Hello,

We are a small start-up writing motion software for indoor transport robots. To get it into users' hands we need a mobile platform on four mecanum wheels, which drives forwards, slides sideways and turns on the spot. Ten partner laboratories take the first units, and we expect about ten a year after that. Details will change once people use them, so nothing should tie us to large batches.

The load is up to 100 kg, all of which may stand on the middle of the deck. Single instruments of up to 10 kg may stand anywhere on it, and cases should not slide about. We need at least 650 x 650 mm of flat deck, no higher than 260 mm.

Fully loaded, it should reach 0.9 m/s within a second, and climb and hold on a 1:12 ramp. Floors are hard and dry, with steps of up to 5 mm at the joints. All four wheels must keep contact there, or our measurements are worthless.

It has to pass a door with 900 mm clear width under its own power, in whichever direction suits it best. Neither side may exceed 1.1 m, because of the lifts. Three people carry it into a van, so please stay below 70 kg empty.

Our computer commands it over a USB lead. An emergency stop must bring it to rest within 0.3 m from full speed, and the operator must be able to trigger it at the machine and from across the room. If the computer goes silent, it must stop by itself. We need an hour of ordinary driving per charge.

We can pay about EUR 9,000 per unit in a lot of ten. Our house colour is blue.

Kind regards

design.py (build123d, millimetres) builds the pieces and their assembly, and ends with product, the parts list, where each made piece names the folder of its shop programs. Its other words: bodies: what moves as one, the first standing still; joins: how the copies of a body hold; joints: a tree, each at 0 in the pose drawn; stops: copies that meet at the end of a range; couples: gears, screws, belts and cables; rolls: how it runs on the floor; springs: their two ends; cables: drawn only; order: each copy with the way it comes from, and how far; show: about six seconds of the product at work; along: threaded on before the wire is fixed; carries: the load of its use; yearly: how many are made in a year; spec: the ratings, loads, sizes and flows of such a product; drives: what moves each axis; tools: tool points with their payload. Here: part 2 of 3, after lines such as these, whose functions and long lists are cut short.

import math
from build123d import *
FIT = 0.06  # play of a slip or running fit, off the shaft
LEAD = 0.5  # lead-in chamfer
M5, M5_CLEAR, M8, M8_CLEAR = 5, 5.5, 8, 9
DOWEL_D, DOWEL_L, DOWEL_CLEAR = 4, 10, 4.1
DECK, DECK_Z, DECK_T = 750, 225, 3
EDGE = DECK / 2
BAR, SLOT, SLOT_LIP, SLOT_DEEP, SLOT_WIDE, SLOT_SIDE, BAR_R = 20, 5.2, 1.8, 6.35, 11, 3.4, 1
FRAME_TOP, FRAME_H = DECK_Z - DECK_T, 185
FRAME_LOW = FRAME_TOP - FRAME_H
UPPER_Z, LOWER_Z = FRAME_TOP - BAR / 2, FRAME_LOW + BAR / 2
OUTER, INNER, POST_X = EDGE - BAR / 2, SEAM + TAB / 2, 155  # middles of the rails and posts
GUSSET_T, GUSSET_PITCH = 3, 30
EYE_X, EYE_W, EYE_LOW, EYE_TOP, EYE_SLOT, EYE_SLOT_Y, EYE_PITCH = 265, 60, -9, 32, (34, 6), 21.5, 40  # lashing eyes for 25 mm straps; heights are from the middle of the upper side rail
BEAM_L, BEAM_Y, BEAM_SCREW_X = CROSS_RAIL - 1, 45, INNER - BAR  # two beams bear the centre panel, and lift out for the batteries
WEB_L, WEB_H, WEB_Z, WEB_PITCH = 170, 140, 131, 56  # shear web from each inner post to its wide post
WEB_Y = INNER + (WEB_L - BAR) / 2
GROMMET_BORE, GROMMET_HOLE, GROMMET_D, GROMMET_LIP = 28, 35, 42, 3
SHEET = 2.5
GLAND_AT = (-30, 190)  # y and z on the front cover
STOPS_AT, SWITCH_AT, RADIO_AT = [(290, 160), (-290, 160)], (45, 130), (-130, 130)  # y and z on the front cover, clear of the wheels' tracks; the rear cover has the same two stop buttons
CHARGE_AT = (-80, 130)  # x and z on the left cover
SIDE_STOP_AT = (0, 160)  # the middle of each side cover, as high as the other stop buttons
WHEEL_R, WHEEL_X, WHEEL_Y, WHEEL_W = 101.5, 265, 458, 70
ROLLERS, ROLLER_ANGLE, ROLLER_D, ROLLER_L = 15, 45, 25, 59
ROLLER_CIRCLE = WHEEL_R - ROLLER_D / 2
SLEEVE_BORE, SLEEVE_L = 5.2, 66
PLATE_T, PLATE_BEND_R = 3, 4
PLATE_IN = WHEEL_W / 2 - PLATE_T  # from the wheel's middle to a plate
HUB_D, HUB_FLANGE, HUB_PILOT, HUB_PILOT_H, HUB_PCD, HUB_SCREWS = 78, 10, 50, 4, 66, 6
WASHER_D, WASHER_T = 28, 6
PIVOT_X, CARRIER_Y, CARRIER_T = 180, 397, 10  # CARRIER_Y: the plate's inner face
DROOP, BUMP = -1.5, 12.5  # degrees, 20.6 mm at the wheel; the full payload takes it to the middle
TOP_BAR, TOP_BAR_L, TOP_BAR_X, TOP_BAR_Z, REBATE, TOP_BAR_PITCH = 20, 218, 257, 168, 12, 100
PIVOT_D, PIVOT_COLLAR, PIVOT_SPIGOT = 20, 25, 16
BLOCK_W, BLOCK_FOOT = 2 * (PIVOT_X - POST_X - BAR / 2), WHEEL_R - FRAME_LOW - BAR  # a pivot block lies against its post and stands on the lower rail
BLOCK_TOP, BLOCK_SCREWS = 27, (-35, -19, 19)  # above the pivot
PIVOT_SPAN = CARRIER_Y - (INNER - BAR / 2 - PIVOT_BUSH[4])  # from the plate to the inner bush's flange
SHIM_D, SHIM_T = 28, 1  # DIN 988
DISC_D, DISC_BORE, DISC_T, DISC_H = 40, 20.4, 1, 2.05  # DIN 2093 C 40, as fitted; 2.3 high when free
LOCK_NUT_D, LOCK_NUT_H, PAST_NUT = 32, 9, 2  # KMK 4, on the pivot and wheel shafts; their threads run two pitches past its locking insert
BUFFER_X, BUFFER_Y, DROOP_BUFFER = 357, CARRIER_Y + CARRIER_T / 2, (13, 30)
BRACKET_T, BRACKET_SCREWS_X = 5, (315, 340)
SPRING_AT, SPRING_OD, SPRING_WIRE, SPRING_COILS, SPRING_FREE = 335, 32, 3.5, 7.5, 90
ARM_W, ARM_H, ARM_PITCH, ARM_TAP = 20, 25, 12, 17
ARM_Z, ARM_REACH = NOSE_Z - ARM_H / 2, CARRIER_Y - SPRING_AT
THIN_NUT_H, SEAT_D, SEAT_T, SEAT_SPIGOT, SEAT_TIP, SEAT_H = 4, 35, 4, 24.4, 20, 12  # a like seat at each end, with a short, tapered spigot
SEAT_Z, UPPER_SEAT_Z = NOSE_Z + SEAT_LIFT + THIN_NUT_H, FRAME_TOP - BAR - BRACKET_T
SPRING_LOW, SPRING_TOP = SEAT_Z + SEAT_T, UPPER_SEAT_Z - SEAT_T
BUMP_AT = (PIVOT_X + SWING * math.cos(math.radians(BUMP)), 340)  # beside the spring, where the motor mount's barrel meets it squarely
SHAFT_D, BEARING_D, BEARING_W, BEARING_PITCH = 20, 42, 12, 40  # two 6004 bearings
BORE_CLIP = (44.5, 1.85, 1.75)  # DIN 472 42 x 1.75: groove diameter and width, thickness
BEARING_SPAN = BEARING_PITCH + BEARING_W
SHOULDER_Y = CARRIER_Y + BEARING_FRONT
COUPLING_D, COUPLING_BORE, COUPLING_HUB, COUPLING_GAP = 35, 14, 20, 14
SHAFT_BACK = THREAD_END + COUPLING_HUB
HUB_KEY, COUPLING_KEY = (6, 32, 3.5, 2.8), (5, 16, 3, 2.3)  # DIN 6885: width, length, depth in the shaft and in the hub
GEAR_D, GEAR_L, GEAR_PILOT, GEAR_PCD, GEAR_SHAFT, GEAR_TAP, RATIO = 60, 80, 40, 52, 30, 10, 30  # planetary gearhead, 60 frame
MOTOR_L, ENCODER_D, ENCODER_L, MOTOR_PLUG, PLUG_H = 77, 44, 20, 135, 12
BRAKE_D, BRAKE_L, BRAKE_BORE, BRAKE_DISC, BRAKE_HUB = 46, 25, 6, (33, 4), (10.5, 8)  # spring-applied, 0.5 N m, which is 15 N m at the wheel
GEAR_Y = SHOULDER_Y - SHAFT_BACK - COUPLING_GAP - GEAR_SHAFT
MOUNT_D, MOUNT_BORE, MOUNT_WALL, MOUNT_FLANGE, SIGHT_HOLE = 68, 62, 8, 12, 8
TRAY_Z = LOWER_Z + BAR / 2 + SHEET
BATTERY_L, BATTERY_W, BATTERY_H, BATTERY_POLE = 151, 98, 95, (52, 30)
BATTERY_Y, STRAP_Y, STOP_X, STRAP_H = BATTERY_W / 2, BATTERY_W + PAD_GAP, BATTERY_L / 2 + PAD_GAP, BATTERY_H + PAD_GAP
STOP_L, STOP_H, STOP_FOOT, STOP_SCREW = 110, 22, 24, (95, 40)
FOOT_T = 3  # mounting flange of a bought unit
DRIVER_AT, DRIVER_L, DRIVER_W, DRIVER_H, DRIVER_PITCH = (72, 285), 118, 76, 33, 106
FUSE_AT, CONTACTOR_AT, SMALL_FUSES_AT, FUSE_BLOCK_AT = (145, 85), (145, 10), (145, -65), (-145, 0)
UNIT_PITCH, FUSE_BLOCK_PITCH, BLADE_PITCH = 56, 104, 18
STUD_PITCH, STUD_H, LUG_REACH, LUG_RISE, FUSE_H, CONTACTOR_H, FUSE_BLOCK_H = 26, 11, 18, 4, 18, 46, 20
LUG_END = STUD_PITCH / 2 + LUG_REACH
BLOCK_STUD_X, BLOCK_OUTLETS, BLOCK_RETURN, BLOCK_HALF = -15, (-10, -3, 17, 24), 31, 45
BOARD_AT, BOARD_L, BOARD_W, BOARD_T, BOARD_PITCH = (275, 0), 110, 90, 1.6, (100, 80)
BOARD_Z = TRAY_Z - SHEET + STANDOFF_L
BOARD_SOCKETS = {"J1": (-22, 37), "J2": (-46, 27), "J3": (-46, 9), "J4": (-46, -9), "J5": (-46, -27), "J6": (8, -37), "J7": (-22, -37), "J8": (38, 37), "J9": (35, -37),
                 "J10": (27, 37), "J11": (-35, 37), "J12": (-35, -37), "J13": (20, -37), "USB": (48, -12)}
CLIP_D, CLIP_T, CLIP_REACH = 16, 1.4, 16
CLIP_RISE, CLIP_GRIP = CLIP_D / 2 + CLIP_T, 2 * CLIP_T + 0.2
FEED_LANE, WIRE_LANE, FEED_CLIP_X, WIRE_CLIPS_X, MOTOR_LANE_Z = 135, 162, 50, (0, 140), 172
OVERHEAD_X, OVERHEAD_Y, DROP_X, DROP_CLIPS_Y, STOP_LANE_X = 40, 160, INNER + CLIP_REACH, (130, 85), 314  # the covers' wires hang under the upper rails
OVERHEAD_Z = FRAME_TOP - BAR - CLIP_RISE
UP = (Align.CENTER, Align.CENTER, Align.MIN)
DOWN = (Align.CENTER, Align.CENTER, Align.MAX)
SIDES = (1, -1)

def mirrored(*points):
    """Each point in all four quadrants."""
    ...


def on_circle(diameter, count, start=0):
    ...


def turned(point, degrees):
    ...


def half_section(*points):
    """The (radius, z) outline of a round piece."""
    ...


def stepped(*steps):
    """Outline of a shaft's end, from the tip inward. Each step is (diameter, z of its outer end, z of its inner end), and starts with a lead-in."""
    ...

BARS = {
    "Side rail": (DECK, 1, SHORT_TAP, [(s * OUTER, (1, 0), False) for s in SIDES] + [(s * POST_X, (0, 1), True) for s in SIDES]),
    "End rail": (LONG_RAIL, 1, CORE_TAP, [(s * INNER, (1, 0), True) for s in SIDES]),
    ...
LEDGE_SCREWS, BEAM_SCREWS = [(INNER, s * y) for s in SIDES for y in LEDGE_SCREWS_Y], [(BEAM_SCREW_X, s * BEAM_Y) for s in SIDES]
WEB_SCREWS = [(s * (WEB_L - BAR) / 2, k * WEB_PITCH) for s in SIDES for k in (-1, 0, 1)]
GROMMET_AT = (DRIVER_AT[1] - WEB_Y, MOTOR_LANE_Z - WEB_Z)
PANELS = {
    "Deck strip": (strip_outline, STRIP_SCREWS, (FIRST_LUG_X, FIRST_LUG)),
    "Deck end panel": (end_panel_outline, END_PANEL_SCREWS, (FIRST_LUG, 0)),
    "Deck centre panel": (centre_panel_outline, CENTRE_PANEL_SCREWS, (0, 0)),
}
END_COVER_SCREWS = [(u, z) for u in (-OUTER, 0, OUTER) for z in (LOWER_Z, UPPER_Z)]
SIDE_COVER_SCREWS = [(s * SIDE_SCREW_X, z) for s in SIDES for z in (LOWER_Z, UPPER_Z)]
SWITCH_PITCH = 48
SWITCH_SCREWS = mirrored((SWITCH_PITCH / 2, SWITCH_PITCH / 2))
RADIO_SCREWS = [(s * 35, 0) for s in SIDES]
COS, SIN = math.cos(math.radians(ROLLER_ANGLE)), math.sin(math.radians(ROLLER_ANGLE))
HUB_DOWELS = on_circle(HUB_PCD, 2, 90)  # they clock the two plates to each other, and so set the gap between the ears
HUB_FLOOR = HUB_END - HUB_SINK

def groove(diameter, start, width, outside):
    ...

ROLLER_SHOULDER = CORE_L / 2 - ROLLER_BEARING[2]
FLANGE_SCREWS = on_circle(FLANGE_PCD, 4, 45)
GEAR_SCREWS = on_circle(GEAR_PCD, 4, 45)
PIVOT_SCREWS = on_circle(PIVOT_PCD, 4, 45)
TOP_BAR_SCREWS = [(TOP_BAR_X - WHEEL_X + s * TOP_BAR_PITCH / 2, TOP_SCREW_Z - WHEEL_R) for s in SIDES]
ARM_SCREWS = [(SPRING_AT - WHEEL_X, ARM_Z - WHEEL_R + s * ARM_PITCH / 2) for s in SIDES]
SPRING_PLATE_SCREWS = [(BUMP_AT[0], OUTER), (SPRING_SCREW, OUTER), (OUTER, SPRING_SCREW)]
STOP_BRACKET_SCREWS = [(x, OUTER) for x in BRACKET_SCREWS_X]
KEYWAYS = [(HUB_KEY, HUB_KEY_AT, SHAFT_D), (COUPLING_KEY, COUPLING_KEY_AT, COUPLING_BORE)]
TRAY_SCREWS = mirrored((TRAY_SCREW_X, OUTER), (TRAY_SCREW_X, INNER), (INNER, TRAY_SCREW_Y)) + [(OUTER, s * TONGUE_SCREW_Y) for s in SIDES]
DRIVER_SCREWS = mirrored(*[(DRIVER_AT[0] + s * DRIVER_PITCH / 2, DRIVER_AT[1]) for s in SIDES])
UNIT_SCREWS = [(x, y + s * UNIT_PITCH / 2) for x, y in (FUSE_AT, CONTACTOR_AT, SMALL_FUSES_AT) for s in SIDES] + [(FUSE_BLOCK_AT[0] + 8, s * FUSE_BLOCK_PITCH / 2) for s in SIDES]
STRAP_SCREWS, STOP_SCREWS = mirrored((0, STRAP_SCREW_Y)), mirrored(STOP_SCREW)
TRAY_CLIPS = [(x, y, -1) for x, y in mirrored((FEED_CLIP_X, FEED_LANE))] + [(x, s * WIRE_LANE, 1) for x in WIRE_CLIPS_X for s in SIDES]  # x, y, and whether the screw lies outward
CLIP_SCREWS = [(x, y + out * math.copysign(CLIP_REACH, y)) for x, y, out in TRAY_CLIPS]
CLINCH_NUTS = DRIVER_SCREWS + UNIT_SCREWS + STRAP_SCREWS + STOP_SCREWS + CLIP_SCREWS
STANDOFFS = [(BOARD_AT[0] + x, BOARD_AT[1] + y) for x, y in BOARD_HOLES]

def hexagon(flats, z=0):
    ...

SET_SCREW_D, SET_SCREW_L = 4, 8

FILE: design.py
def make_dowel():
    """ISO 2338."""
    with BuildPart() as dowel:
        Cylinder(DOWEL_D / 2, DOWEL_L, align=UP)
        chamfer(dowel.edges().filter_by(GeomType.CIRCLE), 0.1 * DOWEL_D)
    return dowel.part


def make_key(width, length, *_):
    with BuildPart() as key:
        with BuildSketch():
            SlotOverall(length, width)
        extrude(amount=width)
    return key.part


def make_bore_circlip():
    outer, band, lug, gap = BORE_CLIP[0] / 2, 4.1, 5.9, 7.1
    with BuildPart() as ring:
        with BuildSketch():
            Circle(outer)
            with Locations((0, -0.2 * band)):
                Circle(outer - 0.8 * band, mode=Mode.SUBTRACT)
            with Locations((0, -outer + 0.9)):
                Rectangle(gap + 10, 2 * lug)
            Circle(outer, mode=Mode.INTERSECT)
            Rectangle(gap, 2 * outer, align=(Align.CENTER, Align.MAX), mode=Mode.SUBTRACT)
            with Locations(*[(s * (gap / 2 + 2.5), lug - outer - 2) for s in SIDES]):
                Circle(1.25, mode=Mode.SUBTRACT)
        extrude(amount=BORE_CLIP[2])
    return ring.part


def make_shim():
    with BuildPart() as shim:
        Cylinder(SHIM_D / 2, SHIM_T, align=UP)
        Hole(PIVOT_D / 2)
    return shim.part


def make_disc_spring():
    """Its outer edge stands on z = 0."""
    with BuildPart() as disc:
        revolve(half_section((DISC_D / 2, 0), (DISC_D / 2, DISC_T), (DISC_BORE / 2, DISC_H), (DISC_BORE / 2, DISC_H - DISC_T)), Axis.Z)
    return disc.part


def make_lock_nut():
    with BuildPart() as nut:
        revolve(half_section((SHAFT_D / 2, 0), (13, 0), (LOCK_NUT_D / 2, 1.5), (LOCK_NUT_D / 2, LOCK_NUT_H), (SHAFT_D / 2, LOCK_NUT_H)), Axis.Z)
        with PolarLocations(LOCK_NUT_D / 2, 4):
            Box(4, 4, 2 * LOCK_NUT_H, mode=Mode.SUBTRACT)
    return nut.part


BUFFER_DISC = (10, 1.5)


def make_buffer_stud():
    with BuildPart() as stud:
        Cylinder(BUFFER_DISC[0] / 2, BUFFER_DISC[1], align=UP)
        Cylinder(M5 / 2, BRACKET_T, align=DOWN)
    return stud.part


def make_buffer(diameter, height):
    with BuildPart() as buffer:
        Cylinder(diameter / 2, height, align=UP)
        fillet(buffer.faces().sort_by(Axis.Z)[-1].edges(), 1)
        Cylinder(BUFFER_DISC[0] / 2, BUFFER_DISC[1], align=UP, mode=Mode.SUBTRACT)
    return buffer.part


def make_grommet():
    face = SHEET / 2 + GROMMET_LIP
    with BuildPart() as grommet:
        Cylinder(GROMMET_D / 2, 2 * face)
        Hole(GROMMET_BORE / 2)
        fillet(grommet.edges().filter_by(GeomType.CIRCLE), 2)
        add(groove(GROMMET_HOLE, -SHEET / 2, SHEET, GROMMET_D + 1), mode=Mode.SUBTRACT)
    return grommet.part


JAW_ANGLE, JAW_ROOT = 36, 9


def sectors(angle, count, start):
    """Wedges round the axis, for the jaws of a coupling."""
    with BuildSketch() as flat:
        with PolarLocations(0, count, start):
            Polygon((0, 0), turned((COUPLING_D, 0), -angle / 2), turned((COUPLING_D, 0), angle / 2), align=None)
        Circle(COUPLING_D / 2, mode=Mode.INTERSECT)
        Circle(JAW_ROOT, mode=Mode.SUBTRACT)
    return flat.sketch


def make_coupling_hub():
    with BuildPart() as hub:
        Cylinder(COUPLING_D / 2, COUPLING_HUB, align=DOWN)
        extrude(sectors(JAW_ANGLE, 3, 0), amount=COUPLING_GAP - 1, dir=(0, 0, 1))
        Hole(COUPLING_BORE / 2)
        Box(COUPLING_BORE / 2 + COUPLING_KEY[3], COUPLING_KEY[0], COUPLING_HUB, align=(Align.MIN, Align.CENTER, Align.MAX), mode=Mode.SUBTRACT)
        with Locations(Plane((0, 0, -COUPLING_HUB / 2), z_dir=(1, 0, 0))):
            Cylinder(SET_SCREW_D / 2, COUPLING_D, align=UP, mode=Mode.SUBTRACT)
    return hub.part


def make_coupling_spider():
    with BuildPart() as spider:
        Cylinder(COUPLING_D / 2 - LEAD, COUPLING_GAP, align=UP)
        extrude(sectors(JAW_ANGLE, 6, 0), amount=COUPLING_GAP, dir=(0, 0, 1), mode=Mode.SUBTRACT)
        Hole(5)
    return spider.part


def make_cable_clip():
    """The cable runs along y above x = 0, the screw is at +x."""
    radius, bend, top = (CLIP_D + CLIP_T) / 2, 1 + CLIP_T / 2, CLIP_GRIP - CLIP_T / 2
    fall = math.asin((CLIP_RISE - top - bend) / (radius + bend))
    knee, end = (radius + bend) * math.cos(fall), CLIP_REACH + 6
    with BuildPart() as clip:
        with BuildLine(Plane.XZ) as path:
            Line((end, CLIP_T / 2), (0, CLIP_T / 2))
            CenterArc((0, CLIP_RISE), radius, -90, -270 - math.degrees(fall))
            CenterArc((knee, top + bend), bend, 180 - math.degrees(fall), 90 + math.degrees(fall))
            Line((knee, top), (end, top))
        with BuildSketch(Plane((end, 0, CLIP_T / 2), (0, 1, 0), (-1, 0, 0))):
            Rectangle(12, CLIP_T)
        sweep(path=path.line)
        with Locations((CLIP_REACH, 0)):
            Hole(5.3 / 2)
    return clip.part


# ---------------------------------------------------------------- gear motor, bought as one unit
# z = 0 is the gearhead's face, the output points to +z and the plugs to +y.

MOTOR_END, ROTOR_SHAFT, ROTOR_D, STATOR_D = -GEAR_L - MOTOR_L, 8, 26, 50
STACK, CARRIER_STAGE, GEAR_ROOM = (MOTOR_END + 14, -GEAR_L - 14), (-58, -24), 46
BRAKE_END = MOTOR_END - BRAKE_L
BRAKE_PLUG, ENCODER_PLUG = -BRAKE_END - BRAKE_L / 3, -BRAKE_END + ENCODER_L / 2


def motor_frame(z):
    with BuildSketch(Plane.XY.offset(z)) as flat:
        Rectangle(GEAR_D, GEAR_D)
        chamfer(flat.vertices(), 6)
    return flat.sketch


def make_gearhead():
    nose, sun = (COUPLING_BORE + FIT) / 2, (ROTOR_SHAFT + FIT) / 2
    with BuildPart() as gearhead:
        Cylinder(GEAR_D / 2 - LEAD, GEAR_L, align=DOWN)
        Cylinder((GEAR_PILOT - FIT) / 2, 3, align=UP)
        extrude(motor_frame(-GEAR_L), amount=18)
        room = [(nose, 3), (nose, CARRIER_STAGE[1] + 0.1), (GEAR_ROOM / 2, CARRIER_STAGE[1] + 0.1), (GEAR_ROOM / 2, 8 - GEAR_L), (sun, 8 - GEAR_L), (sun, -GEAR_L)]
        revolve(half_section((0, 3), *room, (0, -GEAR_L)), Axis.Z, mode=Mode.SUBTRACT)
        with Locations(*GEAR_SCREWS):
            Cylinder(M5 / 2, GEAR_TAP, align=DOWN, mode=Mode.SUBTRACT)
    return gearhead.part


def make_gearhead_output():
    width, length, depth, _ = COUPLING_KEY
    shaft, stage = (COUPLING_BORE - FIT / 2) / 2, GEAR_ROOM / 2 - 1
    with BuildPart() as output:
        revolve(half_section((0, GEAR_SHAFT), *stepped((2 * shaft, GEAR_SHAFT, CARRIER_STAGE[1])), (stage, CARRIER_STAGE[1]), (stage, CARRIER_STAGE[0]), (0, CARRIER_STAGE[0])), Axis.Z)
        with Locations(Plane((COUPLING_BORE / 2 - depth, 0, GEAR_SHAFT - COUPLING_HUB / 2), (0, 0, 1), (1, 0, 0))):
            add(make_key(width, length))
    return output.part


def make_motor_case():
    with BuildPart() as case:
        extrude(motor_frame(MOTOR_END), amount=MOTOR_L)
        with Locations((0, GEAR_D / 2, -MOTOR_PLUG)):
            Box(20, PLUG_H, 14, align=(Align.CENTER, Align.MIN, Align.CENTER))  # keyed plug of the three phases
        with Locations((0, 0, MOTOR_END + MOTOR_L / 2)):
            Cylinder(STATOR_D / 2, MOTOR_L - 16, mode=Mode.SUBTRACT)
            Hole((ROTOR_SHAFT + FIT) / 2)
    return case.part


def make_motor_stator():
    with BuildPart() as stator:
        with Locations((0, 0, sum(STACK) / 2)):
            Cylinder(STATOR_D / 2, STACK[1] - STACK[0] + 8)
            Hole(ROTOR_D / 2 + LEAD)
    return stator.part


def make_motor_rotor():
    """With the sun gear at its front and the encoder's disc at its rear."""
    front = CARRIER_STAGE[0] - 0.1
    with BuildPart() as rotor:
        for diameter, low, high in ((ROTOR_SHAFT, MOTOR_END, front), (BRAKE_BORE, -ENCODER_PLUG - 4, MOTOR_END), (12, 8.1 - GEAR_L, front), (ROTOR_D, *STACK), (32, -ENCODER_PLUG - 1, -ENCODER_PLUG)):
            with Locations((0, 0, low)):
                Cylinder(diameter / 2, high - low, align=UP)
    return rotor.part


def make_brake():
    """Coil, springs and armature. Without current the springs press the disc against the motor's steel end face."""
    with BuildPart() as brake:
        with Locations((0, 0, MOTOR_END)):
            Cylinder(BRAKE_D / 2, BRAKE_L, align=DOWN)
            Cylinder(BRAKE_DISC[0] / 2 + 1, BRAKE_DISC[1], align=DOWN, mode=Mode.SUBTRACT)
            Hole(BRAKE_HUB[0] / 2 + LEAD)
        with Locations((0, BRAKE_D / 2 - 1, -BRAKE_PLUG)):
            Box(10, PLUG_H + 1, 8, align=(Align.CENTER, Align.MIN, Align.CENTER))  # keyed plug of the coil
    return brake.part


def make_brake_disc():
    """With its hub, which is keyed to the rotor's shaft."""
    with BuildPart() as disc:
        with Locations((0, 0, MOTOR_END)):
            for diameter, length in (BRAKE_DISC, BRAKE_HUB):
                Cylinder(diameter / 2, length, align=DOWN)
            Hole(BRAKE_BORE / 2)
    return disc.part


def make_encoder():
    with BuildPart() as encoder:
        with Locations((0, 0, BRAKE_END)):
            Cylinder(ENCODER_D / 2, ENCODER_L, align=DOWN)
            fillet(encoder.faces().sort_by(Axis.Z)[0].edges(), 2)
        with Locations((0, 0, -ENCODER_PLUG)):
            Box(16, ENCODER_D / 2 + PLUG_H, 9, align=(Align.CENTER, Align.MIN, Align.CENTER))  # keyed plug of the encoder and the Hall sensors
        with Locations((0, 0, BRAKE_END)):
            Cylinder(ENCODER_D / 2 - 2, ENCODER_L - 2, align=DOWN, mode=Mode.SUBTRACT)
    return encoder.part


# ---------------------------------------------------------------- electrics, bought

POWER_RISE, SIGNAL_RISE, POLE_PITCH, TOP_SOCKET = 7, 24, 7, 7  # where the wires enter a driver


def make_battery():
    with BuildPart() as battery:
        Box(BATTERY_L, BATTERY_W, BATTERY_H, align=UP)
        fillet(battery.edges().filter_by(Axis.Z), 3)
    return battery.part


def terminal():
    """An M5 stud with its nut and a cable lug that points along x."""
    with BuildPart() as stud:
        Cylinder(M5 / 2, STUD_H, align=UP)
        extrude(hexagon(8, 2), amount=4)
        Cylinder(5, 2, align=UP)
        Box(10, 6, 2, align=(Align.MIN, Align.CENTER, Align.MIN))
        with Locations(Plane((LUG_REACH, 0, LUG_RISE), z_dir=(1, 0, 0))):
            Cylinder(3.5, 10, align=DOWN)
    return stud.part


def make_battery_terminals():
    """Plus is at +y."""
    stud = terminal()
    with BuildPart() as terminals:
        with Locations(*[(BATTERY_POLE[0], s * BATTERY_POLE[1], BATTERY_H) for s in SIDES]):
            add(stud)
    return terminals.part


def mounting_foot(length, width, pitch):
    with BuildPart() as foot:
        with BuildSketch():
            RectangleRounded(length, width, 3)
            with GridLocations(pitch, 0, 2, 1):
                Circle(M5_CLEAR / 2, mode=Mode.SUBTRACT)
        extrude(amount=FOOT_T)
    return foot.part


def make_driver():
    with BuildPart() as driver:
        add(mounting_foot(DRIVER_L, DRIVER_W, DRIVER_PITCH))
        Box(DRIVER_PITCH - 16, DRIVER_W, DRIVER_H, align=UP)
        with Locations(*[(s * x, 0, DRIVER_H) for s in SIDES for x in range(20, 41, 5)]):
            Box(2.5, DRIVER_W, 8, align=DOWN, mode=Mode.SUBTRACT)  # cooling fins
    return driver.part


def make_driver_plugs():
    """Keyed plugs: supply and commands toward -y, motor and encoder on top."""
    with BuildPart() as plugs:
        with Locations((0, -DRIVER_W / 2, POWER_RISE), (0, -DRIVER_W / 2, SIGNAL_RISE)):
            Box(20, PLUG_H, 10, align=(Align.CENTER, Align.MAX, Align.CENTER))
        with Locations(*[(0, s * TOP_SOCKET, DRIVER_H) for s in SIDES]):
            Box(24, 12, PLUG_H, align=UP)
    return plugs.part


def stud_terminals():
    """Two along x, whose lugs point outward."""
    stud = terminal()
    with BuildPart() as studs:
        with PolarLocations(STUD_PITCH / 2, 2):
            add(stud)
    return studs.part


def make_fuse_holder():
    with BuildPart() as holder:
        add(mounting_foot(UNIT_PITCH + 12, 24, UNIT_PITCH).rotate(Axis.Z, 90))
        Box(STUD_PITCH + 16, 24, FUSE_H, align=UP)
        Box(12, 12, FUSE_H + 6, align=UP)  # the fuse between the studs
    return holder.part


def make_small_fuse_holder():
    """Two separate ways, each with a tab on top and a tab in the front face."""
    with BuildPart() as holder:
        add(mounting_foot(UNIT_PITCH + 12, 24, UNIT_PITCH).rotate(Axis.Z, 90))
        Box(STUD_PITCH + 16, 2 * BLADE_PITCH, FUSE_H, align=UP)
        with Locations((-6, 0, FUSE_H)):
            with GridLocations(0, BLADE_PITCH, 1, 2):
                Box(19, 5, 12, align=UP)  # blade fuses
    return holder.part


def make_small_fuse_holder_tabs():
    """With their sleeved plugs."""
    with BuildPart() as tabs:
        with GridLocations(0, BLADE_PITCH, 1, 2):
            with Locations((STUD_PITCH / 2, 0, FUSE_H)):
                Box(5, 9, 11, align=UP)
            with Locations((LUG_END, 0, FUSE_H / 2)):
                Box(LUG_END - STUD_PITCH / 2 - 8, 9, 5, align=(Align.MAX, Align.CENTER, Align.CENTER))
    return tabs.part


def make_contactor():
    with BuildPart() as contactor:
        Cylinder(21, CONTACTOR_H, align=UP)
        fillet(contactor.faces().sort_by(Axis.Z)[-1].edges(), 2)
        add(mounting_foot(UNIT_PITCH + 12, 30, UNIT_PITCH).rotate(Axis.Z, 90))
        Box(3, 30, CONTACTOR_H + 12, align=UP)  # barrier between the studs
        with Locations((0, 0, 24)):
            Box(LUG_END, 16, 9, align=(Align.MIN, Align.CENTER, Align.CENTER))  # keyed plug of the coil
    return contactor.part


def make_fuse_block():
    with BuildPart() as block:
        with Locations(Location((8, 0, 0), 90)):
            add(mounting_foot(FUSE_BLOCK_PITCH + 12, 14, FUSE_BLOCK_PITCH))
        Box(70, 2 * BLOCK_HALF, FUSE_BLOCK_H, align=UP)
        fillet(block.faces().sort_by(Axis.Z)[-1].edges(), 1.5)
        with Locations((16, 0, FUSE_BLOCK_H)):
            with GridLocations(0, BLADE_PITCH, 1, 4):
                Box(19, 5, 12, align=UP)  # blade fuses
    return block.part


STOP_THREAD, STOP_COLLAR, STOP_COLLAR_H, STOP_RISE, STOP_TRAVEL, STOP_NECK, STOP_DEEP, STOP_BLOCK = 22, 29.5, 11, 39, 5, 13, 47, 38


def make_stop_button_body():
    with BuildPart() as body:
        Cylinder(STOP_COLLAR / 2, STOP_COLLAR_H, align=UP)
        fillet(body.edges().group_by(Axis.Z)[-1], 1.2)
        Cylinder(STOP_THREAD / 2, STOP_NECK, align=DOWN)
        with Locations((0, 0, STOP_COLLAR_H)):
            Cylinder(9.15, STOP_TRAVEL + 1, align=DOWN, mode=Mode.SUBTRACT)
    return body.part


def make_stop_button_head():
    with BuildPart() as head:
        with Locations((0, 0, STOP_RISE)):
            Cylinder(20, 19, align=DOWN)
            fillet(head.edges().group_by(Axis.Z)[-1], 9.5)
            Cylinder(9, STOP_RISE - STOP_COLLAR_H + 1, align=DOWN)
    return head.part


def make_stop_button_nut():
    with BuildPart() as nut:
        with Locations((0, 0, -SHEET)):
            Cylinder(14.5, 6, align=DOWN)
            with PolarLocations(14.5, 12):
                Hole(1.45)
        Hole(STOP_THREAD / 2)
    return nut.part


def make_stop_button_contacts():
    with BuildPart() as contacts:
        with Locations((0, 0, -STOP_NECK)):
            Box(STOP_COLLAR, STOP_COLLAR, 6, align=DOWN)
        with Locations((0, 0, -STOP_NECK - 6)):
            Box(10, STOP_BLOCK, STOP_DEEP - STOP_NECK - 6, align=DOWN)
    return contacts.part


SWITCH_BODY, SWITCH_DEEP, SWITCH_STAGE, SWITCH_PLATE, SWITCH_SHAFT, SWITCH_REACH = 58, 50, 31, 6, 8, 14


def make_main_switch_plate():
    with BuildPart() as plate:
        with BuildSketch():
            RectangleRounded(64, 64, 3)
            Circle(SWITCH_SHAFT / 2 + FIT, mode=Mode.SUBTRACT)
            with GridLocations(SWITCH_PITCH, SWITCH_PITCH, 2, 2):
                Circle(2.1, mode=Mode.SUBTRACT)
        extrude(amount=SWITCH_PLATE)
    return plate.part


def make_main_switch_knob():
    with BuildPart() as knob:
        with Locations((0, 0, SWITCH_PLATE + 0.1)):
            Cylinder(19, 4, align=UP)
            Cylinder(SWITCH_SHAFT / 2, SWITCH_PLATE + SWITCH_REACH, align=DOWN)  # through the cover into the contact stages
        with BuildSketch(Plane.XY.offset(SWITCH_PLATE + 3)):
            SlotOverall(44, 10, rotation=90)
        extrude(amount=23, taper=3)
    return knob.part


def make_main_switch_body():
    with BuildPart() as body:
        with BuildSketch(Plane.XY.offset(-SHEET)):
            RectangleRounded(SWITCH_BODY, SWITCH_BODY, 4)
        extrude(amount=SHEET - SWITCH_DEEP)
        with GridLocations(SWITCH_PITCH, SWITCH_PITCH, 2, 2):
            Cylinder(2, SWITCH_REACH, align=DOWN, mode=Mode.SUBTRACT)
        Cylinder(SWITCH_SHAFT / 2 + FIT, SWITCH_REACH, align=DOWN, mode=Mode.SUBTRACT)
    return body.part


RADIO_L, RADIO_W, RADIO_H, RADIO_TAP, AERIAL_D, AERIAL_L = 90, 50, 28, 8, 10, 28


def make_radio_stop():
    """z = 0 is the back of the panel, through which its aerial stands."""
    with BuildPart() as receiver:
        Cylinder(AERIAL_D / 2, AERIAL_L, align=UP)
        fillet(receiver.edges().group_by(Axis.Z)[-1], 3)
        with BuildSketch():
            RectangleRounded(RADIO_L, RADIO_W, 4)
        extrude(amount=-RADIO_H)
        with Locations((RADIO_L / 2, 0, -RADIO_H / 2)):
            Box(PLUG_H, 16, 9, align=(Align.MIN, Align.CENTER, Align.CENTER))  # keyed plug of its supply and its relay's contact
        with Locations(*RADIO_SCREWS):
            Cylinder(M5 / 2, RADIO_TAP, align=DOWN, mode=Mode.SUBTRACT)
    return receiver.part


SOCKET_THREAD, SOCKET_NOSE, SOCKET_TAIL = 16, 11.5, -12
SOCKET_POLES = on_circle(7.6, 2)


def make_charge_socket():
    """z = 0 is the back of the panel. The contacts lie deep in their sleeves."""
    barrel = SOCKET_THREAD / 2
    with BuildPart() as socket:
        revolve(half_section((0, -7.5), (barrel, -7.5), (barrel, -2.5), (9.5, -2.5), (9.5, 0), (barrel, 0), (barrel, SOCKET_NOSE), (0, SOCKET_NOSE)), Axis.Z)
        with Locations(*SOCKET_POLES):
            Cylinder(1, -SOCKET_TAIL, align=DOWN)
            with Locations((0, 0, SOCKET_NOSE)):
                Hole(1.4, 10)
    return socket.part


def make_charge_socket_nut():
    with BuildPart() as nut:
        extrude(hexagon(18, SHEET), amount=2)
        Hole(SOCKET_THREAD / 2)
    return nut.part


GLAND_THREAD, GLAND_H = 16, 21


def make_gland():
    with BuildPart() as gland:
        extrude(hexagon(19), amount=5)
        extrude(hexagon(19, 6), amount=7.5)
        Cylinder(9.2, GLAND_H, align=UP)
        fillet(gland.faces().sort_by(Axis.Z)[-1].edges(), 3)
        Cylinder(GLAND_THREAD / 2, 8, align=DOWN)
        Hole(2.1)
    return gland.part


def make_gland_nut():
    with BuildPart() as nut:
        extrude(hexagon(22, -SHEET), amount=-5)
        Hole(GLAND_THREAD / 2)
    return nut.part


# ---------------------------------------------------------------- where each copy stands, and the order of assembly

X, Y, Z = Vector(1, 0, 0), Vector(0, 1, 0), Vector(0, 0, 1)
FLIP = Rot(180, 0, 0)
CORNERS = {"front left": (1, 1, 1), "front right": (1, -1, 22), "rear left": (-1, 1, 8), "rear right": (-1, -1, 18)}  # end, side, angle of the first roller
PLACES, BODIES, JOINS, JOINTS = {}, {"frame": []}, [], []
STOPS, SPRINGS, COUPLES, DRIVES, TYRES = [], [], [], [], []
FRAME_BARS, DROOP_BUFFERS, MOUNTS = [], {}, {}


def facing(origin, z_dir, x_dir=None):
    return Plane(origin=origin, x_dir=x_dir, z_dir=z_dir).location


def listed(vector):
    return [round(v, 4) for v in vector]


def axis_of(place):
    return Plane(place).z_dir


def put(piece, place, body="frame"):
    """Adds a copy and gives its name."""
    PLACES.setdefault(piece, []).append(place)
    name = f"{piece}-{len(PLACES[piece])}"
    BODIES.setdefault(body, []).append(name)
    return name


def step(copies, way=None, travel=30):
    move = {"from": listed(way), "travel": travel} if way else {}
    return {"put": copies if isinstance(copies, list) else [copies], **move}


def fit(piece, places, body="frame", travel=30):
    """The step that brings copies in, all from the side that their z axis points to."""
    return step([put(piece, place, body) for place in places], axis_of(places[0]), travel)


def group(name, steps, way=None, travel=30):
    """Built aside, then put in as one."""
    return [{"group": name, "steps": steps}, step("@" + name, way, travel)]


def hinge(name, on, place, axis, **words):
    JOINTS.append({"name": name, "type": "hinge", "on": on, "moves": name, "at": listed(place.position), "axis": listed(axis), **words})


def pressed(piece, place, into, body="frame"):
    name = put(piece, place, body)
    JOINS.append([name, into, "press"])
    return name


def frame_bar(piece, place):
    """A bar with the slot nuts that later screws ask for."""
    name, nuts = put(piece, place), []
    length, cells = BARS[piece][:2]
    FRAME_BARS.append((Plane(place), length, cells, nuts))
    return name, [step(name), step(nuts, axis_of(place), length)]


def slot_screws(piece, places, grip, travel=30):
    """Screws that hold a part of that thickness to the frame, each with a nut in the slot under it."""
    for place in places:
        seat = place * Pos(0, 0, -grip - SLOT_LIP)
        for plane, length, cells, nuts in FRAME_BARS:
            x, y, z = plane.to_local_coords(seat.position)
            if abs(x) < cells * BAR / 2 and abs(y) < BAR / 2 and abs(z) < length / 2:
                nuts.append(put("Slot nut", facing(seat.position, axis_of(place), plane.z_dir * (-1 if z > 0 else 1))))
    return fit(piece, places, travel=travel)


def core_screws(points, out):
    """Cap screws in the counterbores of a rail, from the middle of the rail at each of them."""
    return fit("Cap screw M5x25", [facing(Vector(point) + out * (BAR / 2 - SLOT_DEEP), out) for point in points])


def rail_grid(z, out):
    """Eight rails; out is the side that the posts' screws come from."""
    steps = []
    for piece, offset, along in (("Cross rail", INNER, Y), ("Inner rail", INNER, X), ("End rail", OUTER, Y), ("Side rail", OUTER, X)):
        for side in SIDES:
            across = (X if along == Y else Y) * side
            name, with_nuts = frame_bar(piece, facing(across * offset + Z * z, across.cross(out), across))
            steps += group(name + " with nuts", with_nuts, across if steps else None)
            if piece in ("Inner rail", "End rail"):
                steps.append(core_screws([across * offset + along * s * INNER + Z * z for s in SIDES], across))
    return steps


def gussets(side, z, toward):
    """Four gussets on one side rail. At the corners the middle screw goes on through the rail into the end rail's core."""
    out, copies, short, long = Y * side, [], [], []
    for x, lean in ((OUTER, -1), (-OUTER, 1), (POST_X, 1), (-POST_X, -1)):
        corner = Vector(x, side * (EDGE + GUSSET_T), z)
        copies.append(put("Gusset", facing(corner - out * GUSSET_T / 2, (X * lean).cross(toward), X * lean)))
        (long if abs(x) == OUTER else short).append(facing(corner, out))
        short += [facing(corner + leg * GUSSET_PITCH, out) for leg in (X * lean, toward)]
    return [step(copies, out), fit("Button screw M5x35", long, travel=40), slot_screws("Button screw M5x8", short, GUSSET_T)]


def lashing_eyes(side):
    """Two on one upper side rail, between its gussets."""
    out = Y * side
    places = [facing((s * EYE_X, side * EDGE, UPPER_Z), out, Z.cross(out)) for s in SIDES]
    return [step([put("Lashing eye", place) for place in places], out),
            slot_screws("Button screw M5x8", [place * Pos(s * EYE_PITCH / 2, 0, GUSSET_T) for place in places for s in SIDES], GUSSET_T)]


def tray_screws(points, grip):
    return fit("Button screw M5x8", [Pos(x, y, TRAY_Z + grip) for x, y in points])


def frame_clips(places):
    return [fit("Cable clip", places), slot_screws("Button screw M5x8", [place * Pos(CLIP_REACH, 0, CLIP_GRIP) for place in places], CLIP_GRIP)]


def build_shear_web(corner):
    sx, sy, _ = CORNERS[corner]
    inward, face = -X * sx, POST_X - BAR / 2 - SHEET
    place = facing((sx * (face + SHEET / 2), sy * WEB_Y, WEB_Z), X * sy, Y * sy)
    parts = [step(put("Shear web", place)), step(put("Grommet", place * Pos(*GROMMET_AT)), inward)]
    heads = [facing((sx * face, sy * (WEB_Y + y), WEB_Z + z), inward) for y, z in WEB_SCREWS]
    return group(corner + " web", parts, Z, 150) + [slot_screws("Button screw M5x8", heads, SHEET)]


def upright(corner, x, y, z, way=Z):
    sx, sy, _ = CORNERS[corner]
    return facing((sx * x, sy * y, z), way, X)


def lying(corner, x, y, z):
    """For a flat piece drawn for the front left corner."""
    sx, sy, _ = CORNERS[corner]
    return facing((sx * x, sy * y, z), Z * sx * sy, X * sx)


def build_post(corner, piece, x, y, block_face=None):
    """A post, with its pivot block screwed on at the bench, foot to foot."""
    sx, sy, _ = CORNERS[corner]
    name, steps = frame_bar(piece, facing((sx * x, sy * y, FRAME_LOW + FRAME_H / 2), Z, Y))
    if block_face:
        out = sy if block_face > y else -sy
        place = facing((sx * PIVOT_X, sy * block_face, WHEEL_R), Y * out, -X * out)
        block = put("Pivot block", place)
        steps += group(block + " with bush", [step(block), step(pressed("Pivot bush", place, block), Y * out)], X * sx)
        heads = [facing((sx * (PIVOT_X + BLOCK_W / 2), sy * block_face - out * BAR / 2, WHEEL_R + z), X * sx) for z in BLOCK_SCREWS]
        steps.append(slot_screws("Cap screw M5x35", heads, BLOCK_W, 40))
    return group(name + " with fittings", steps, Z)


def buffer_on(piece, place):
    """A buffer, screwed into a plate by its stud; gives the step and the rubber's name."""
    rubber = put(piece, place)
    return step([rubber, put(piece + " stud", place)], axis_of(place)), rubber


def build_stop_bracket(corner):
    top = FRAME_LOW + BAR + BRACKET_T
    plate = put("Stop bracket", lying(corner, BUFFER_X, BUFFER_Y, top - BRACKET_T / 2))
    screw_in, DROOP_BUFFERS[corner] = buffer_on("Droop buffer", upright(corner, BUFFER_X, BUFFER_Y, top))
    return [*group(corner + " stop bracket", [step(plate), screw_in], Z),
            slot_screws("Button screw M5x10", [upright(corner, x, y, top) for x, y in STOP_BRACKET_SCREWS], BRACKET_T)]


def build_spring_plate(corner):
    plate = put("Spring plate", lying(corner, *BUMP_AT, UPPER_SEAT_Z + BRACKET_T / 2))
    screw_in, bump = buffer_on("Bump buffer", upright(corner, *BUMP_AT, UPPER_SEAT_Z, -Z))
    STOPS.append({"joint": corner + " carrier", "at": BUMP, "between": [MOUNTS[corner], bump]})
    parts = [step(plate), screw_in, fit("Spring seat", [upright(corner, SPRING_AT, SPRING_AT, UPPER_SEAT_Z, -Z)]),
             fit("Button screw M8x20", [upright(corner, SPRING_AT, SPRING_AT, UPPER_SEAT_Z + BRACKET_T)])]
    return [*group(corner + " spring plate", parts, -Z),
            slot_screws("Button screw M5x10", [upright(corner, x, y, UPPER_SEAT_Z, -Z) for x, y in SPRING_PLATE_SCREWS], BRACKET_T)]


POST_CORES = mirrored((POST_X, INNER), (POST_X, OUTER))


def build_lower_frame():
    """It stays open at the top until the carriers, springs and electrics are in."""
    steps = rail_grid(LOWER_Z, -Z)
    under = TRAY_Z - SHEET
    tray = put("Tray", Pos(0, 0, under))
    inserts = [pressed("Clinch nut", Pos(x, y, under) * FLIP, tray) for x, y in CLINCH_NUTS]
    inserts += [pressed("Standoff", Pos(x, y, under), tray) for x, y in STANDOFFS]
    steps += group("tray", [step(tray), step(inserts, -Z)], Z)
    steps.append(slot_screws("Button screw M5x8", [Pos(x, y, TRAY_Z) for x, y in TRAY_SCREWS], SHEET))
    for post in (("Post", POST_X, INNER, INNER - BAR / 2), ("Wide post", POST_X, EDGE - BAR, EDGE), ("Post", OUTER, OUTER)):
        steps += [entry for corner in CORNERS for entry in build_post(corner, *post)]
    steps.append(core_screws([(x, y, LOWER_Z) for x, y in POST_CORES], -Z))
    for side in SIDES:
        steps += gussets(side, LOWER_Z, Z)
    for corner in CORNERS:
        steps += build_shear_web(corner) + build_stop_bracket(corner)
    return steps


def build_upper_frame():
    """Fitted out on the bench, then lowered onto the posts. The carriers hang on their droop buffers, so it presses each spring by 1 mm only."""
    grid, under = rail_grid(UPPER_Z, Z), FRAME_TOP - BAR
    clips = [(OVERHEAD_X, INNER, X), *[(DROP_X, y, -X) for y in DROP_CLIPS_Y], *[(STOP_LANE_X, s * INNER, X) for s in SIDES]]
    grid += frame_clips([facing((x, y, under), -Z, to_screw) for x, y, to_screw in clips])
    ledges = [Location((0, 0, under - BRACKET_T), angle) for angle in (0, 180)]
    grid += [step([put("Beam ledge", place) for place in ledges], -Z),
             slot_screws("Button screw M5x10", [place * Pos(x, y) * FLIP for place in ledges for x, y in LEDGE_SCREWS], BRACKET_T)]
    grid += [entry for corner in CORNERS for entry in build_spring_plate(corner)]
    steps = group("upper grid", grid, Z, 80) + [core_screws([(x, y, UPPER_Z) for x, y in POST_CORES], Z)]
    for side in SIDES:
        steps += gussets(side, UPPER_Z, -Z) + lashing_eyes(side)
    return steps


def build_deck_beams():
    beams = [put("Deck beam", facing((0, s * BEAM_Y, UPPER_Z), X, Y)) for s in SIDES]
    return [step(beams, Z), fit("Cap screw M5x20", [Pos(x, y, FRAME_TOP - SLOT_DEEP) for x, y in mirrored(*BEAM_SCREWS)])]


def on_axle(corner, y):
    """On the axle at that distance from the robot's middle: z outward, y up."""
    sx, sy, _ = CORNERS[corner]
    return facing((sx * WHEEL_X, sy * y, WHEEL_R), Y * sy, -X * sy)


def with_wheel(corner, y):
    """The same, with x toward the wheel's first roller."""
    sx, sy, angle = CORNERS[corner]
    x, z = turned((1, 0), angle)
    return facing((sx * WHEEL_X, sy * y, WHEEL_R), Y * sy, (x, 0, z))


def coupling_hub(place, body):
    """Pushed on over its key and locked by a set screw on it."""
    top = COUPLING_BORE / 2 - COUPLING_KEY[2] + COUPLING_KEY[0] + SET_SCREW_L
    return [fit("Coupling hub", [place], body), fit("Set screw", [place * facing((top, 0, -COUPLING_HUB / 2), X)], body, 10)]

def build_spindle(corner):
    """The wheel shaft in its bearings and housing."""
    carrier, wheel, out = corner + " carrier", corner + " wheel", Y * CORNERS[corner][1]
    shoulder = with_wheel(corner, SHOULDER_Y)
    shaft, housing = put("Wheel shaft", shoulder, wheel), put("Bearing housing", on_axle(corner, CARRIER_Y), carrier)

    def bearing(z):
        place = shoulder * Pos(0, 0, z)
        return step([pressed("Bearing inner ring", place, shaft, wheel), put("Bearing outer ring", place, carrier)], -out, 90)

    on_shaft = [step(shaft), bearing(-BEARING_W), step(put("Bearing spacer", shoulder * Pos(0, 0, -BEARING_SPAN / 2), wheel), -out, 80), bearing(-BEARING_SPAN),
                fit("Shaft nut", [shoulder * Pos(0, 0, -BEARING_SPAN) * FLIP], wheel, 40)]
    steps = [step(housing), *group(corner + " shaft", on_shaft, out, 100), fit("Bore circlip", [on_axle(corner, SHOULDER_Y)], carrier, 80)]
    for piece, ((_, _, depth, _), z, diameter) in zip(("Hub key", "Coupling key"), KEYWAYS):
        steps.append(fit(piece, [shoulder * facing((diameter / 2 - depth, 0, z), X, Z)], wheel, 10))
    return steps + coupling_hub(shoulder * Pos(0, 0, -SHAFT_BACK) * FLIP, wheel)


def build_gear_motor(corner):
    """The gear motor on its mount, with its half of the coupling."""
    carrier, wheel, rotor = corner + " carrier", corner + " wheel", corner + " rotor"
    face, output_face = on_axle(corner, GEAR_Y), with_wheel(corner, GEAR_Y) * Rot(0, 0, 180)
    gearhead, case, stator, brake, encoder = [put(piece, face, carrier) for piece in ("Gearhead", "Motor case", "Motor stator", "Brake", "Encoder")]
    output, armature, disc = put("Gearhead output", output_face, wheel), put("Motor rotor", face, rotor), put("Brake disc", face, rotor)
    MOUNTS[corner] = put("Motor mount", face, carrier)
    hinge(rotor, carrier, face, Y)
    COUPLES.append({"follows": rotor, "drive": wheel, "ratio": RATIO, "between": [armature, output], "unit": True})
    DRIVES.append({"joint": wheel, "by": [stator, armature], "rated": 8, "peak": 16, "speed": 600, "brake": True})
    return [step([gearhead, output, case, stator, armature, brake, disc, encoder]),
            *coupling_hub(output_face * Pos(0, 0, GEAR_SHAFT), wheel),
            fit("Coupling spider", [output_face * Pos(0, 0, GEAR_SHAFT)], wheel),
            step(MOUNTS[corner], axis_of(face), 60),
            fit("Cap screw M5x16", [face * Pos(x, y, MOUNT_WALL) for x, y in GEAR_SCREWS], carrier, 120)]


def build_carrier(corner):
    sx, sy, _ = CORNERS[corner]
    carrier, out = corner + " carrier", Y * sy

    def at(x, y, z):
        return facing((sx * x, sy * y, z), out, -X * sy)

    def under_spring(z, way=Z):
        return upright(corner, SPRING_AT, SPRING_AT, z, way)

    outside = CARRIER_Y + CARRIER_T
    plate = put("Carrier plate", facing((sx * WHEEL_X, sy * BUFFER_Y, WHEEL_R), -Y * sx, X * sx), carrier)
    arm = [step(put("Spring arm", at(SPRING_AT, CARRIER_Y, ARM_Z), carrier)),
           fit("Guide bolt", [under_spring(ARM_Z - ARM_H / 2, -Z)], carrier, 50),
           fit("Seat nut", [under_spring(SEAT_Z - THIN_NUT_H)], carrier), fit("Spring seat", [under_spring(SEAT_Z)], carrier)]
    pivot = at(PIVOT_X, CARRIER_Y, WHEEL_R)
    parts = [step(plate),
             step(put("Carrier bar", at(TOP_BAR_X, outside, TOP_BAR_Z), carrier), Z),
             fit("Cap screw M5x20", [at(WHEEL_X + x, outside - TOP_BAR, WHEEL_R + z) * FLIP for x, z in TOP_BAR_SCREWS], carrier),
             *group(corner + " spindle", build_spindle(corner), -out, 100),
             *group(corner + " gear motor", build_gear_motor(corner), -out, 100),
             fit("Cap screw M5x30", [on_axle(corner, outside) * Pos(x, y) for x, y in FLANGE_SCREWS], carrier, 40),
             *group(corner + " arm", arm, -out),
             fit("Cap screw M5x25", [at(WHEEL_X + x, outside, WHEEL_R + z) for x, z in ARM_SCREWS], carrier),
             step(put("Pivot shaft", pivot, carrier), -out),
             fit("Cap screw M5x20", [pivot * Pos(x, y, CARRIER_T) for x, y in PIVOT_SCREWS], carrier)]

    inner_end = pivot * Pos(0, 0, -PIVOT_SPAN) * FLIP
    rims = inner_end * Pos(0, 0, SHIM_T + DISC_H)
    steps = [*group(carrier, parts, out, 330), fit("Pivot shim", [inner_end], carrier),
             *[step(put("Disc spring", place, carrier), -out) for place in (rims * FLIP, rims)],
             fit("Shaft nut", [rims * Pos(0, 0, DISC_H)], carrier)]
    spring = put("Spring", under_spring(SPRING_LOW))

    hinge(carrier, "frame", pivot, -Y * sx, range=[DROOP, BUMP])
    STOPS.append({"joint": carrier, "at": DROOP, "between": [plate, DROOP_BUFFERS[corner]]})
    SPRINGS.append({"copy": spring, "from": [carrier, [sx * SPRING_AT, sy * SPRING_AT, SPRING_LOW]], "to": ["frame", [sx * SPRING_AT, sy * SPRING_AT, SPRING_TOP]]})
    return steps + [step(spring, Z)]


def build_roller(name, wheel, place):
    """z runs along the roller, toward the outer plate."""
    ear, tread = SLEEVE_L / 2 + PLATE_T, put("Roller tread", place, name)
    bearings = [put("Roller bearing", end * Pos(0, 0, ROLLER_SHOULDER), name) for end in (place, place * FLIP)]
    hinge(name, wheel, place, axis_of(place))
    return tread, [step([tread, put("Roller core", place, name), *bearings, put("Roller sleeve", place, wheel)], Plane(place).x_dir),
                   fit("Roller bolt", [place * FLIP * Pos(0, 0, ear)], wheel, 90), fit("Roller nut", [place * Pos(0, 0, ear)], wheel, 15)]


def build_wheel(corner):
    """The outer plate lies loose on its pilot and dowels, so that its ears give way to the sleeves, and is screwed down last."""
    sx, sy, _ = CORNERS[corner]
    wheel, middle, hand, treads = corner + " wheel", with_wheel(corner, WHEEL_Y), sx * sy, []
    hinge(wheel, corner + " carrier", middle, Y)
    hub = put("Wheel hub", middle, wheel)

    def plate(side):
        return [step([pressed("Dowel", side * Pos(x, y, WHEEL_W / 2 - DOWEL_L), hub, wheel) for x, y in HUB_DOWELS], axis_of(side)),
                fit("Right hand plate" if hand > 0 else "Left hand plate", [side * Pos(0, 0, PLATE_IN)], wheel)]

    def screws(side):
        return fit("Button screw M5x12", [side * Pos(x, y, WHEEL_W / 2) for x, y in on_circle(HUB_PCD, HUB_SCREWS)], wheel)

    parts = [step(hub), *plate(middle * FLIP), screws(middle * FLIP), *plate(middle)]
    for k in range(ROLLERS):
        place = middle * Rot(0, 0, 360 * k / ROLLERS) * facing((ROLLER_CIRCLE, 0, 0), (0, hand * SIN, COS), X)
        tread, steps = build_roller(f"{corner} roller {k + 1}", wheel, place)
        treads.append(tread)
        parts += steps
    TYRES.append([wheel, *treads])
    floor = middle * Pos(0, 0, HUB_FLOOR)
    return [*group(wheel, parts + [screws(middle)], Y * sy, 80), fit("End washer", [floor], wheel), fit("Button screw M8x20", [floor * Pos(0, 0, WASHER_T)], wheel)]


def on_tray(x, y, angle=0):
    return Location((x, y, TRAY_Z), angle)


def unit(*pieces):
    """The parts of one bought unit, each as (piece, place), set down together."""
    return step([put(piece, place) for piece, place in pieces], Z, 180)


def build_electrics():
    steps = []
    for x, y in mirrored(DRIVER_AT):
        place = on_tray(x, y, 0 if y > 0 else 180)
        steps.append(unit(("Driver", place), ("Driver plugs", place)))
    fuse, contactor, small, block = [on_tray(*at) for at in (FUSE_AT, CONTACTOR_AT, SMALL_FUSES_AT, FUSE_BLOCK_AT)]
    steps += [tray_screws(DRIVER_SCREWS, FOOT_T),
              unit(("Fuse holder", fuse), ("Fuse holder studs", fuse * Pos(0, 0, FUSE_H))),
              unit(("Contactor", contactor), ("Contactor studs", contactor * Pos(0, 0, CONTACTOR_H))),
              unit(("Small fuse holder", small), ("Small fuse holder tabs", small)),
              unit(("Fuse block", block), ("Fuse block studs", block * Location((BLOCK_STUD_X, 0, FUSE_BLOCK_H), 90))),
              tray_screws(UNIT_SCREWS, FOOT_T),
              fit("Controller board", [Pos(*BOARD_AT, BOARD_Z)], travel=180),
              fit("Cap screw M3x6", [Pos(x, y, BOARD_Z + BOARD_T) for x, y in STANDOFFS]),
              fit("Cable clip", [on_tray(x, y, out * math.copysign(90, y)) for x, y, out in TRAY_CLIPS]),
              tray_screws(CLIP_SCREWS, CLIP_GRIP)]
    for sx in SIDES:
        steps += frame_clips([facing((sx * (POST_X + BAR / 2), sy * INNER, MOTOR_LANE_Z), X * sx, -Z) for sy in SIDES])
    return steps


def padded(piece, place, pads):
    """A battery fixing with its pads stuck on; each pad is placed from the fixing's own origin."""
    name = put(piece, place)
    steps = [step(name), *[fit("Battery pad", [place * pad], travel=10) for pad in pads]]
    JOINS.extend([entry["put"][0], name, "glue"] for entry in steps[1:])
    return group(name + " with pads", steps, Z, 180)


def build_batteries():
    steps = []
    for angle in (0, 180):
        steps += padded("Battery stop", on_tray(0, 0, angle), [facing((STOP_X, 0, (2 * SHEET + STOP_H) / 2), -X, Y)])
    steps.append(tray_screws(STOP_SCREWS, SHEET))
    steps += [unit(("Battery", on_tray(0, s * BATTERY_Y)), ("Battery terminals", on_tray(0, s * BATTERY_Y))) for s in SIDES]
    pads = [facing((s * BATTERY_Y, 0, STRAP_H), -Z, X) for s in SIDES] + [facing((s * STRAP_Y, 0, STRAP_H / 2), -X * s, Z) for s in SIDES]
    return steps + padded("Battery strap", on_tray(0, 0, 90), pads) + [tray_screws(STRAP_SCREWS, SHEET)]


def left_fittings():
    socket = facing((CHARGE_AT[0], EDGE, CHARGE_AT[1]), Y, -X)
    return [step(put("Charge socket", socket), -Y), fit("Charge socket nut", [socket]), *side_stop_button("left", Y)]


def on_front(at, x=EDGE + SHEET):
    return facing((x, *at), X, Y)


def stop_button(name, place):
    out, body, head = axis_of(place), put("Stop button body", place), put("Stop button head", place, name)
    JOINTS.append({"name": name, "type": "slide", "on": "frame", "moves": name, "at": listed(place.position), "axis": listed(-out), "range": [0, STOP_TRAVEL], "holds_by": [body, head]})
    return [step([body, head], out), step(put("Stop button nut", place), -out), step(put("Stop button contacts", place), -out)]


def side_stop_button(side, out):
    return stop_button(side + " side stop button", facing(out * (EDGE + SHEET) + Z * SIDE_STOP_AT[1], out, Z.cross(out)))


def right_fittings():
    return side_stop_button("right", -Y)


def rear_fittings():
    return [entry for side, at in zip(("left", "right"), STOPS_AT) for entry in stop_button("rear " + side + " stop button", facing((-EDGE - SHEET, *at), -X, -Y))]


def front_fittings():
    gland, switch, radio = on_front(GLAND_AT), on_front(SWITCH_AT), on_front(RADIO_AT, EDGE)
    plate, knob = put("Main switch plate", switch), put("Main switch knob", switch, "main switch")
    hinge("main switch", "frame", switch, -X, range=[0, 60], holds_by=[plate, knob])
    return [fit("Gland", [gland]), step(put("Gland nut", gland), -X),
            *[entry for side, at in zip(("left", "right"), STOPS_AT) for entry in stop_button(side + " stop button", on_front(at))],
            step(put("Main switch body", switch), -X), step([plate, knob], X),
            fit("Button screw M4x16", [switch * Pos(u, v, SWITCH_PLATE) for u, v in SWITCH_SCREWS]),
            step(put("Radio stop", radio), -X, 40), fit("Button screw M5x8", [radio * Pos(u, v, SHEET) for u, v in RADIO_SCREWS])]


def build_skin():
    steps = []
    for piece, out, holes, fittings in (("Front cover", X, END_COVER_SCREWS, front_fittings), ("Rear cover", -X, END_COVER_SCREWS, rear_fittings),
                                        ("Left cover", Y, SIDE_COVER_SCREWS, left_fittings), ("Right cover", -Y, SIDE_COVER_SCREWS, right_fittings)):
        place = facing(out * EDGE + Z * FRAME_LOW, out, Z.cross(out))
        name = put(piece, place)
        steps += group(name + " with fittings", [step(name), *fittings()], out, 70)
        heads = {(u, z): place * Pos(u, z - FRAME_LOW, SHEET) for u, z in holes}
        steps.append(slot_screws("Button screw M5x8", [head for (u, _), head in heads.items() if abs(u) < OUTER], SHEET))
        if holes is END_COVER_SCREWS:  # the corner screws go into the side rails' cores
            steps.append(fit("Button screw M5x8", [head for (u, _), head in heads.items() if abs(u) == OUTER]))
    for piece, angles in (("Deck strip", (0, 180)), ("Deck end panel", (0, 180)), ("Deck centre panel", (0,))):
        places = [Location((0, 0, FRAME_TOP), angle) for angle in angles]
        steps.append(fit(piece, places))
        steps.append(slot_screws("Button screw M5x8", [place * Pos(x, y, DECK_T) for place in places for x, y in PANELS[piece][1]], DECK_T))
    return steps


ORDER = build_lower_frame()
ORDER += [entry for corner in CORNERS for entry in build_carrier(corner)]
ORDER += build_electrics() + build_batteries() + build_upper_frame() + build_deck_beams()
ORDER += [entry for corner in CORNERS for entry in build_wheel(corner)]
ORDER += build_skin()



def cable(diameter, colour, *corners, carrier=None):
    """Straight runs between the corners, each corner rounded. With a carrier, the start and the first bend move with it."""
    points = [Vector(corner) for corner in corners]
    ways = [(b - a).normalized() for a, b in zip(points, points[1:])]
    through = [(points[0], ways[0])]
    for corner, before, after in zip(points[1:], ways, ways[1:]):
        setback = 3.6 * diameter * math.tan(math.radians(before.get_angle(after)) / 2)
        through += [(corner - before * setback, before), (corner + after * setback, after)]
    through.append((points[-1], ways[-1]))
    return {"d": diameter, "finish": colour + " plastic", "through": [[carrier if carrier and k < 3 else "frame", listed(point), listed(way)] for k, (point, way) in enumerate(through)]}


FEEDER, DRIVER_WIRE, MOTOR_CABLE, ENCODER_CABLE, COMMAND_CABLE, BRAKE_CABLE, CHARGE_WIRE, CONTROL_WIRE, HOST_LEAD = 4.5, 3, 6, 5, 4, 3.5, 2.4, 1.8, 4  # diameters
PLUG_Z, USB_Z = BOARD_Z + BOARD_T + 7, BOARD_Z + BOARD_T + 3.2
PLUG_PITCH = {"XH": 2.5, "XA": 2.5, "VH": 3.96}  # JST series
PAIR_PITCH = {"J1": PLUG_PITCH["VH"], "J7": PLUG_PITCH["XA"], "J6": 2 * PLUG_PITCH["XH"], "J8": 2 * PLUG_PITCH["XH"]}  # between the two single wires of a plug
TRAILING = [(430, -14, 186), (467, 20, 185), (530, 53, 170), (596, 69, 150), (679, 69, 115), (727, 38, 85), (732, -19, 45), (714, -106, 10), (704, -145, 2), (716, -174, 2), (773, -184, 2), (875, -163, 2), (1034, -118, 2)]


def battery_pole(battery, pole):
    """The mouth of a lug. Battery 1 is the left one; pole 1 is plus."""
    return Vector(BATTERY_POLE[0] + LUG_REACH, battery * BATTERY_Y + pole * BATTERY_POLE[1], TRAY_Z + BATTERY_H + LUG_RISE)


def lug(at, height, end):
    return Vector(at[0] + end * LUG_END, at[1], TRAY_Z + height + LUG_RISE)


def stud(at, height):
    """The top of the front stud, which takes a second, thin wire."""
    return Vector(at[0] + STUD_PITCH / 2, at[1], TRAY_Z + height + STUD_H)


def socket(name, pin=0):
    x, y = BOARD_SOCKETS[name]
    return Vector(BOARD_AT[0] + x + pin * PAIR_PITCH.get(name, 0) / 2, BOARD_AT[1] + y, PLUG_Z)


def at_height(point, z):
    return Vector(point.X, point.Y, z)


def overhead(across, drop_y):
    """From the left bay through the three clips under the upper rails; across gives a wire's place in them."""
    x, y = OVERHEAD_X + across, OVERHEAD_Y + across
    return [Vector(*corner, OVERHEAD_Z) for corner in ((x, INNER + 35), (x, y), (DROP_X + across, y), (DROP_X + across, drop_y))]


def supply_wires():
    plus, minus, link = battery_pole(1, 1), battery_pole(-1, -1), (battery_pole(1, -1), battery_pole(-1, 1))
    fuse_in, fuse_out = lug(FUSE_AT, FUSE_H, -1), lug(FUSE_AT, FUSE_H, 1)
    contactor_in, contactor_out = lug(CONTACTOR_AT, CONTACTOR_H, 1), lug(CONTACTOR_AT, CONTACTOR_H, -1)
    ahead = X * 22

    def to_block(side):
        lane, x, z = Vector(0, side * FEED_LANE, TRAY_Z + CLIP_RISE), FUSE_BLOCK_AT[0] + BLOCK_STUD_X, TRAY_Z + FUSE_BLOCK_H + LUG_RISE
        return [lane + X * 88, lane - X * 72, (-110, side * 122, z), (x, side * 100, z), (x, side * LUG_END, z)]

    wires = [cable(FEEDER, "red", link[0], link[0] + ahead, link[1] + ahead, link[1]),
             cable(FEEDER, "red", plus, plus + ahead, fuse_in - X * 18, fuse_in),
             cable(FEEDER, "red", contactor_out, contactor_out - ahead, *to_block(1)),
             cable(FEEDER, "black", minus, minus + ahead, *to_block(-1))]
    for side, end in ((1, fuse_out), (-1, contactor_in)):
        switch = Vector(EDGE + SHEET - SWITCH_STAGE, SWITCH_AT[0] + side * SWITCH_BODY / 4, SWITCH_AT[1] + SWITCH_BODY / 2)
        wires.append(cable(FEEDER, "red", switch, switch + Z * 20, (225, switch.Y, switch.Z + 20), end + ahead, end))
    return wires
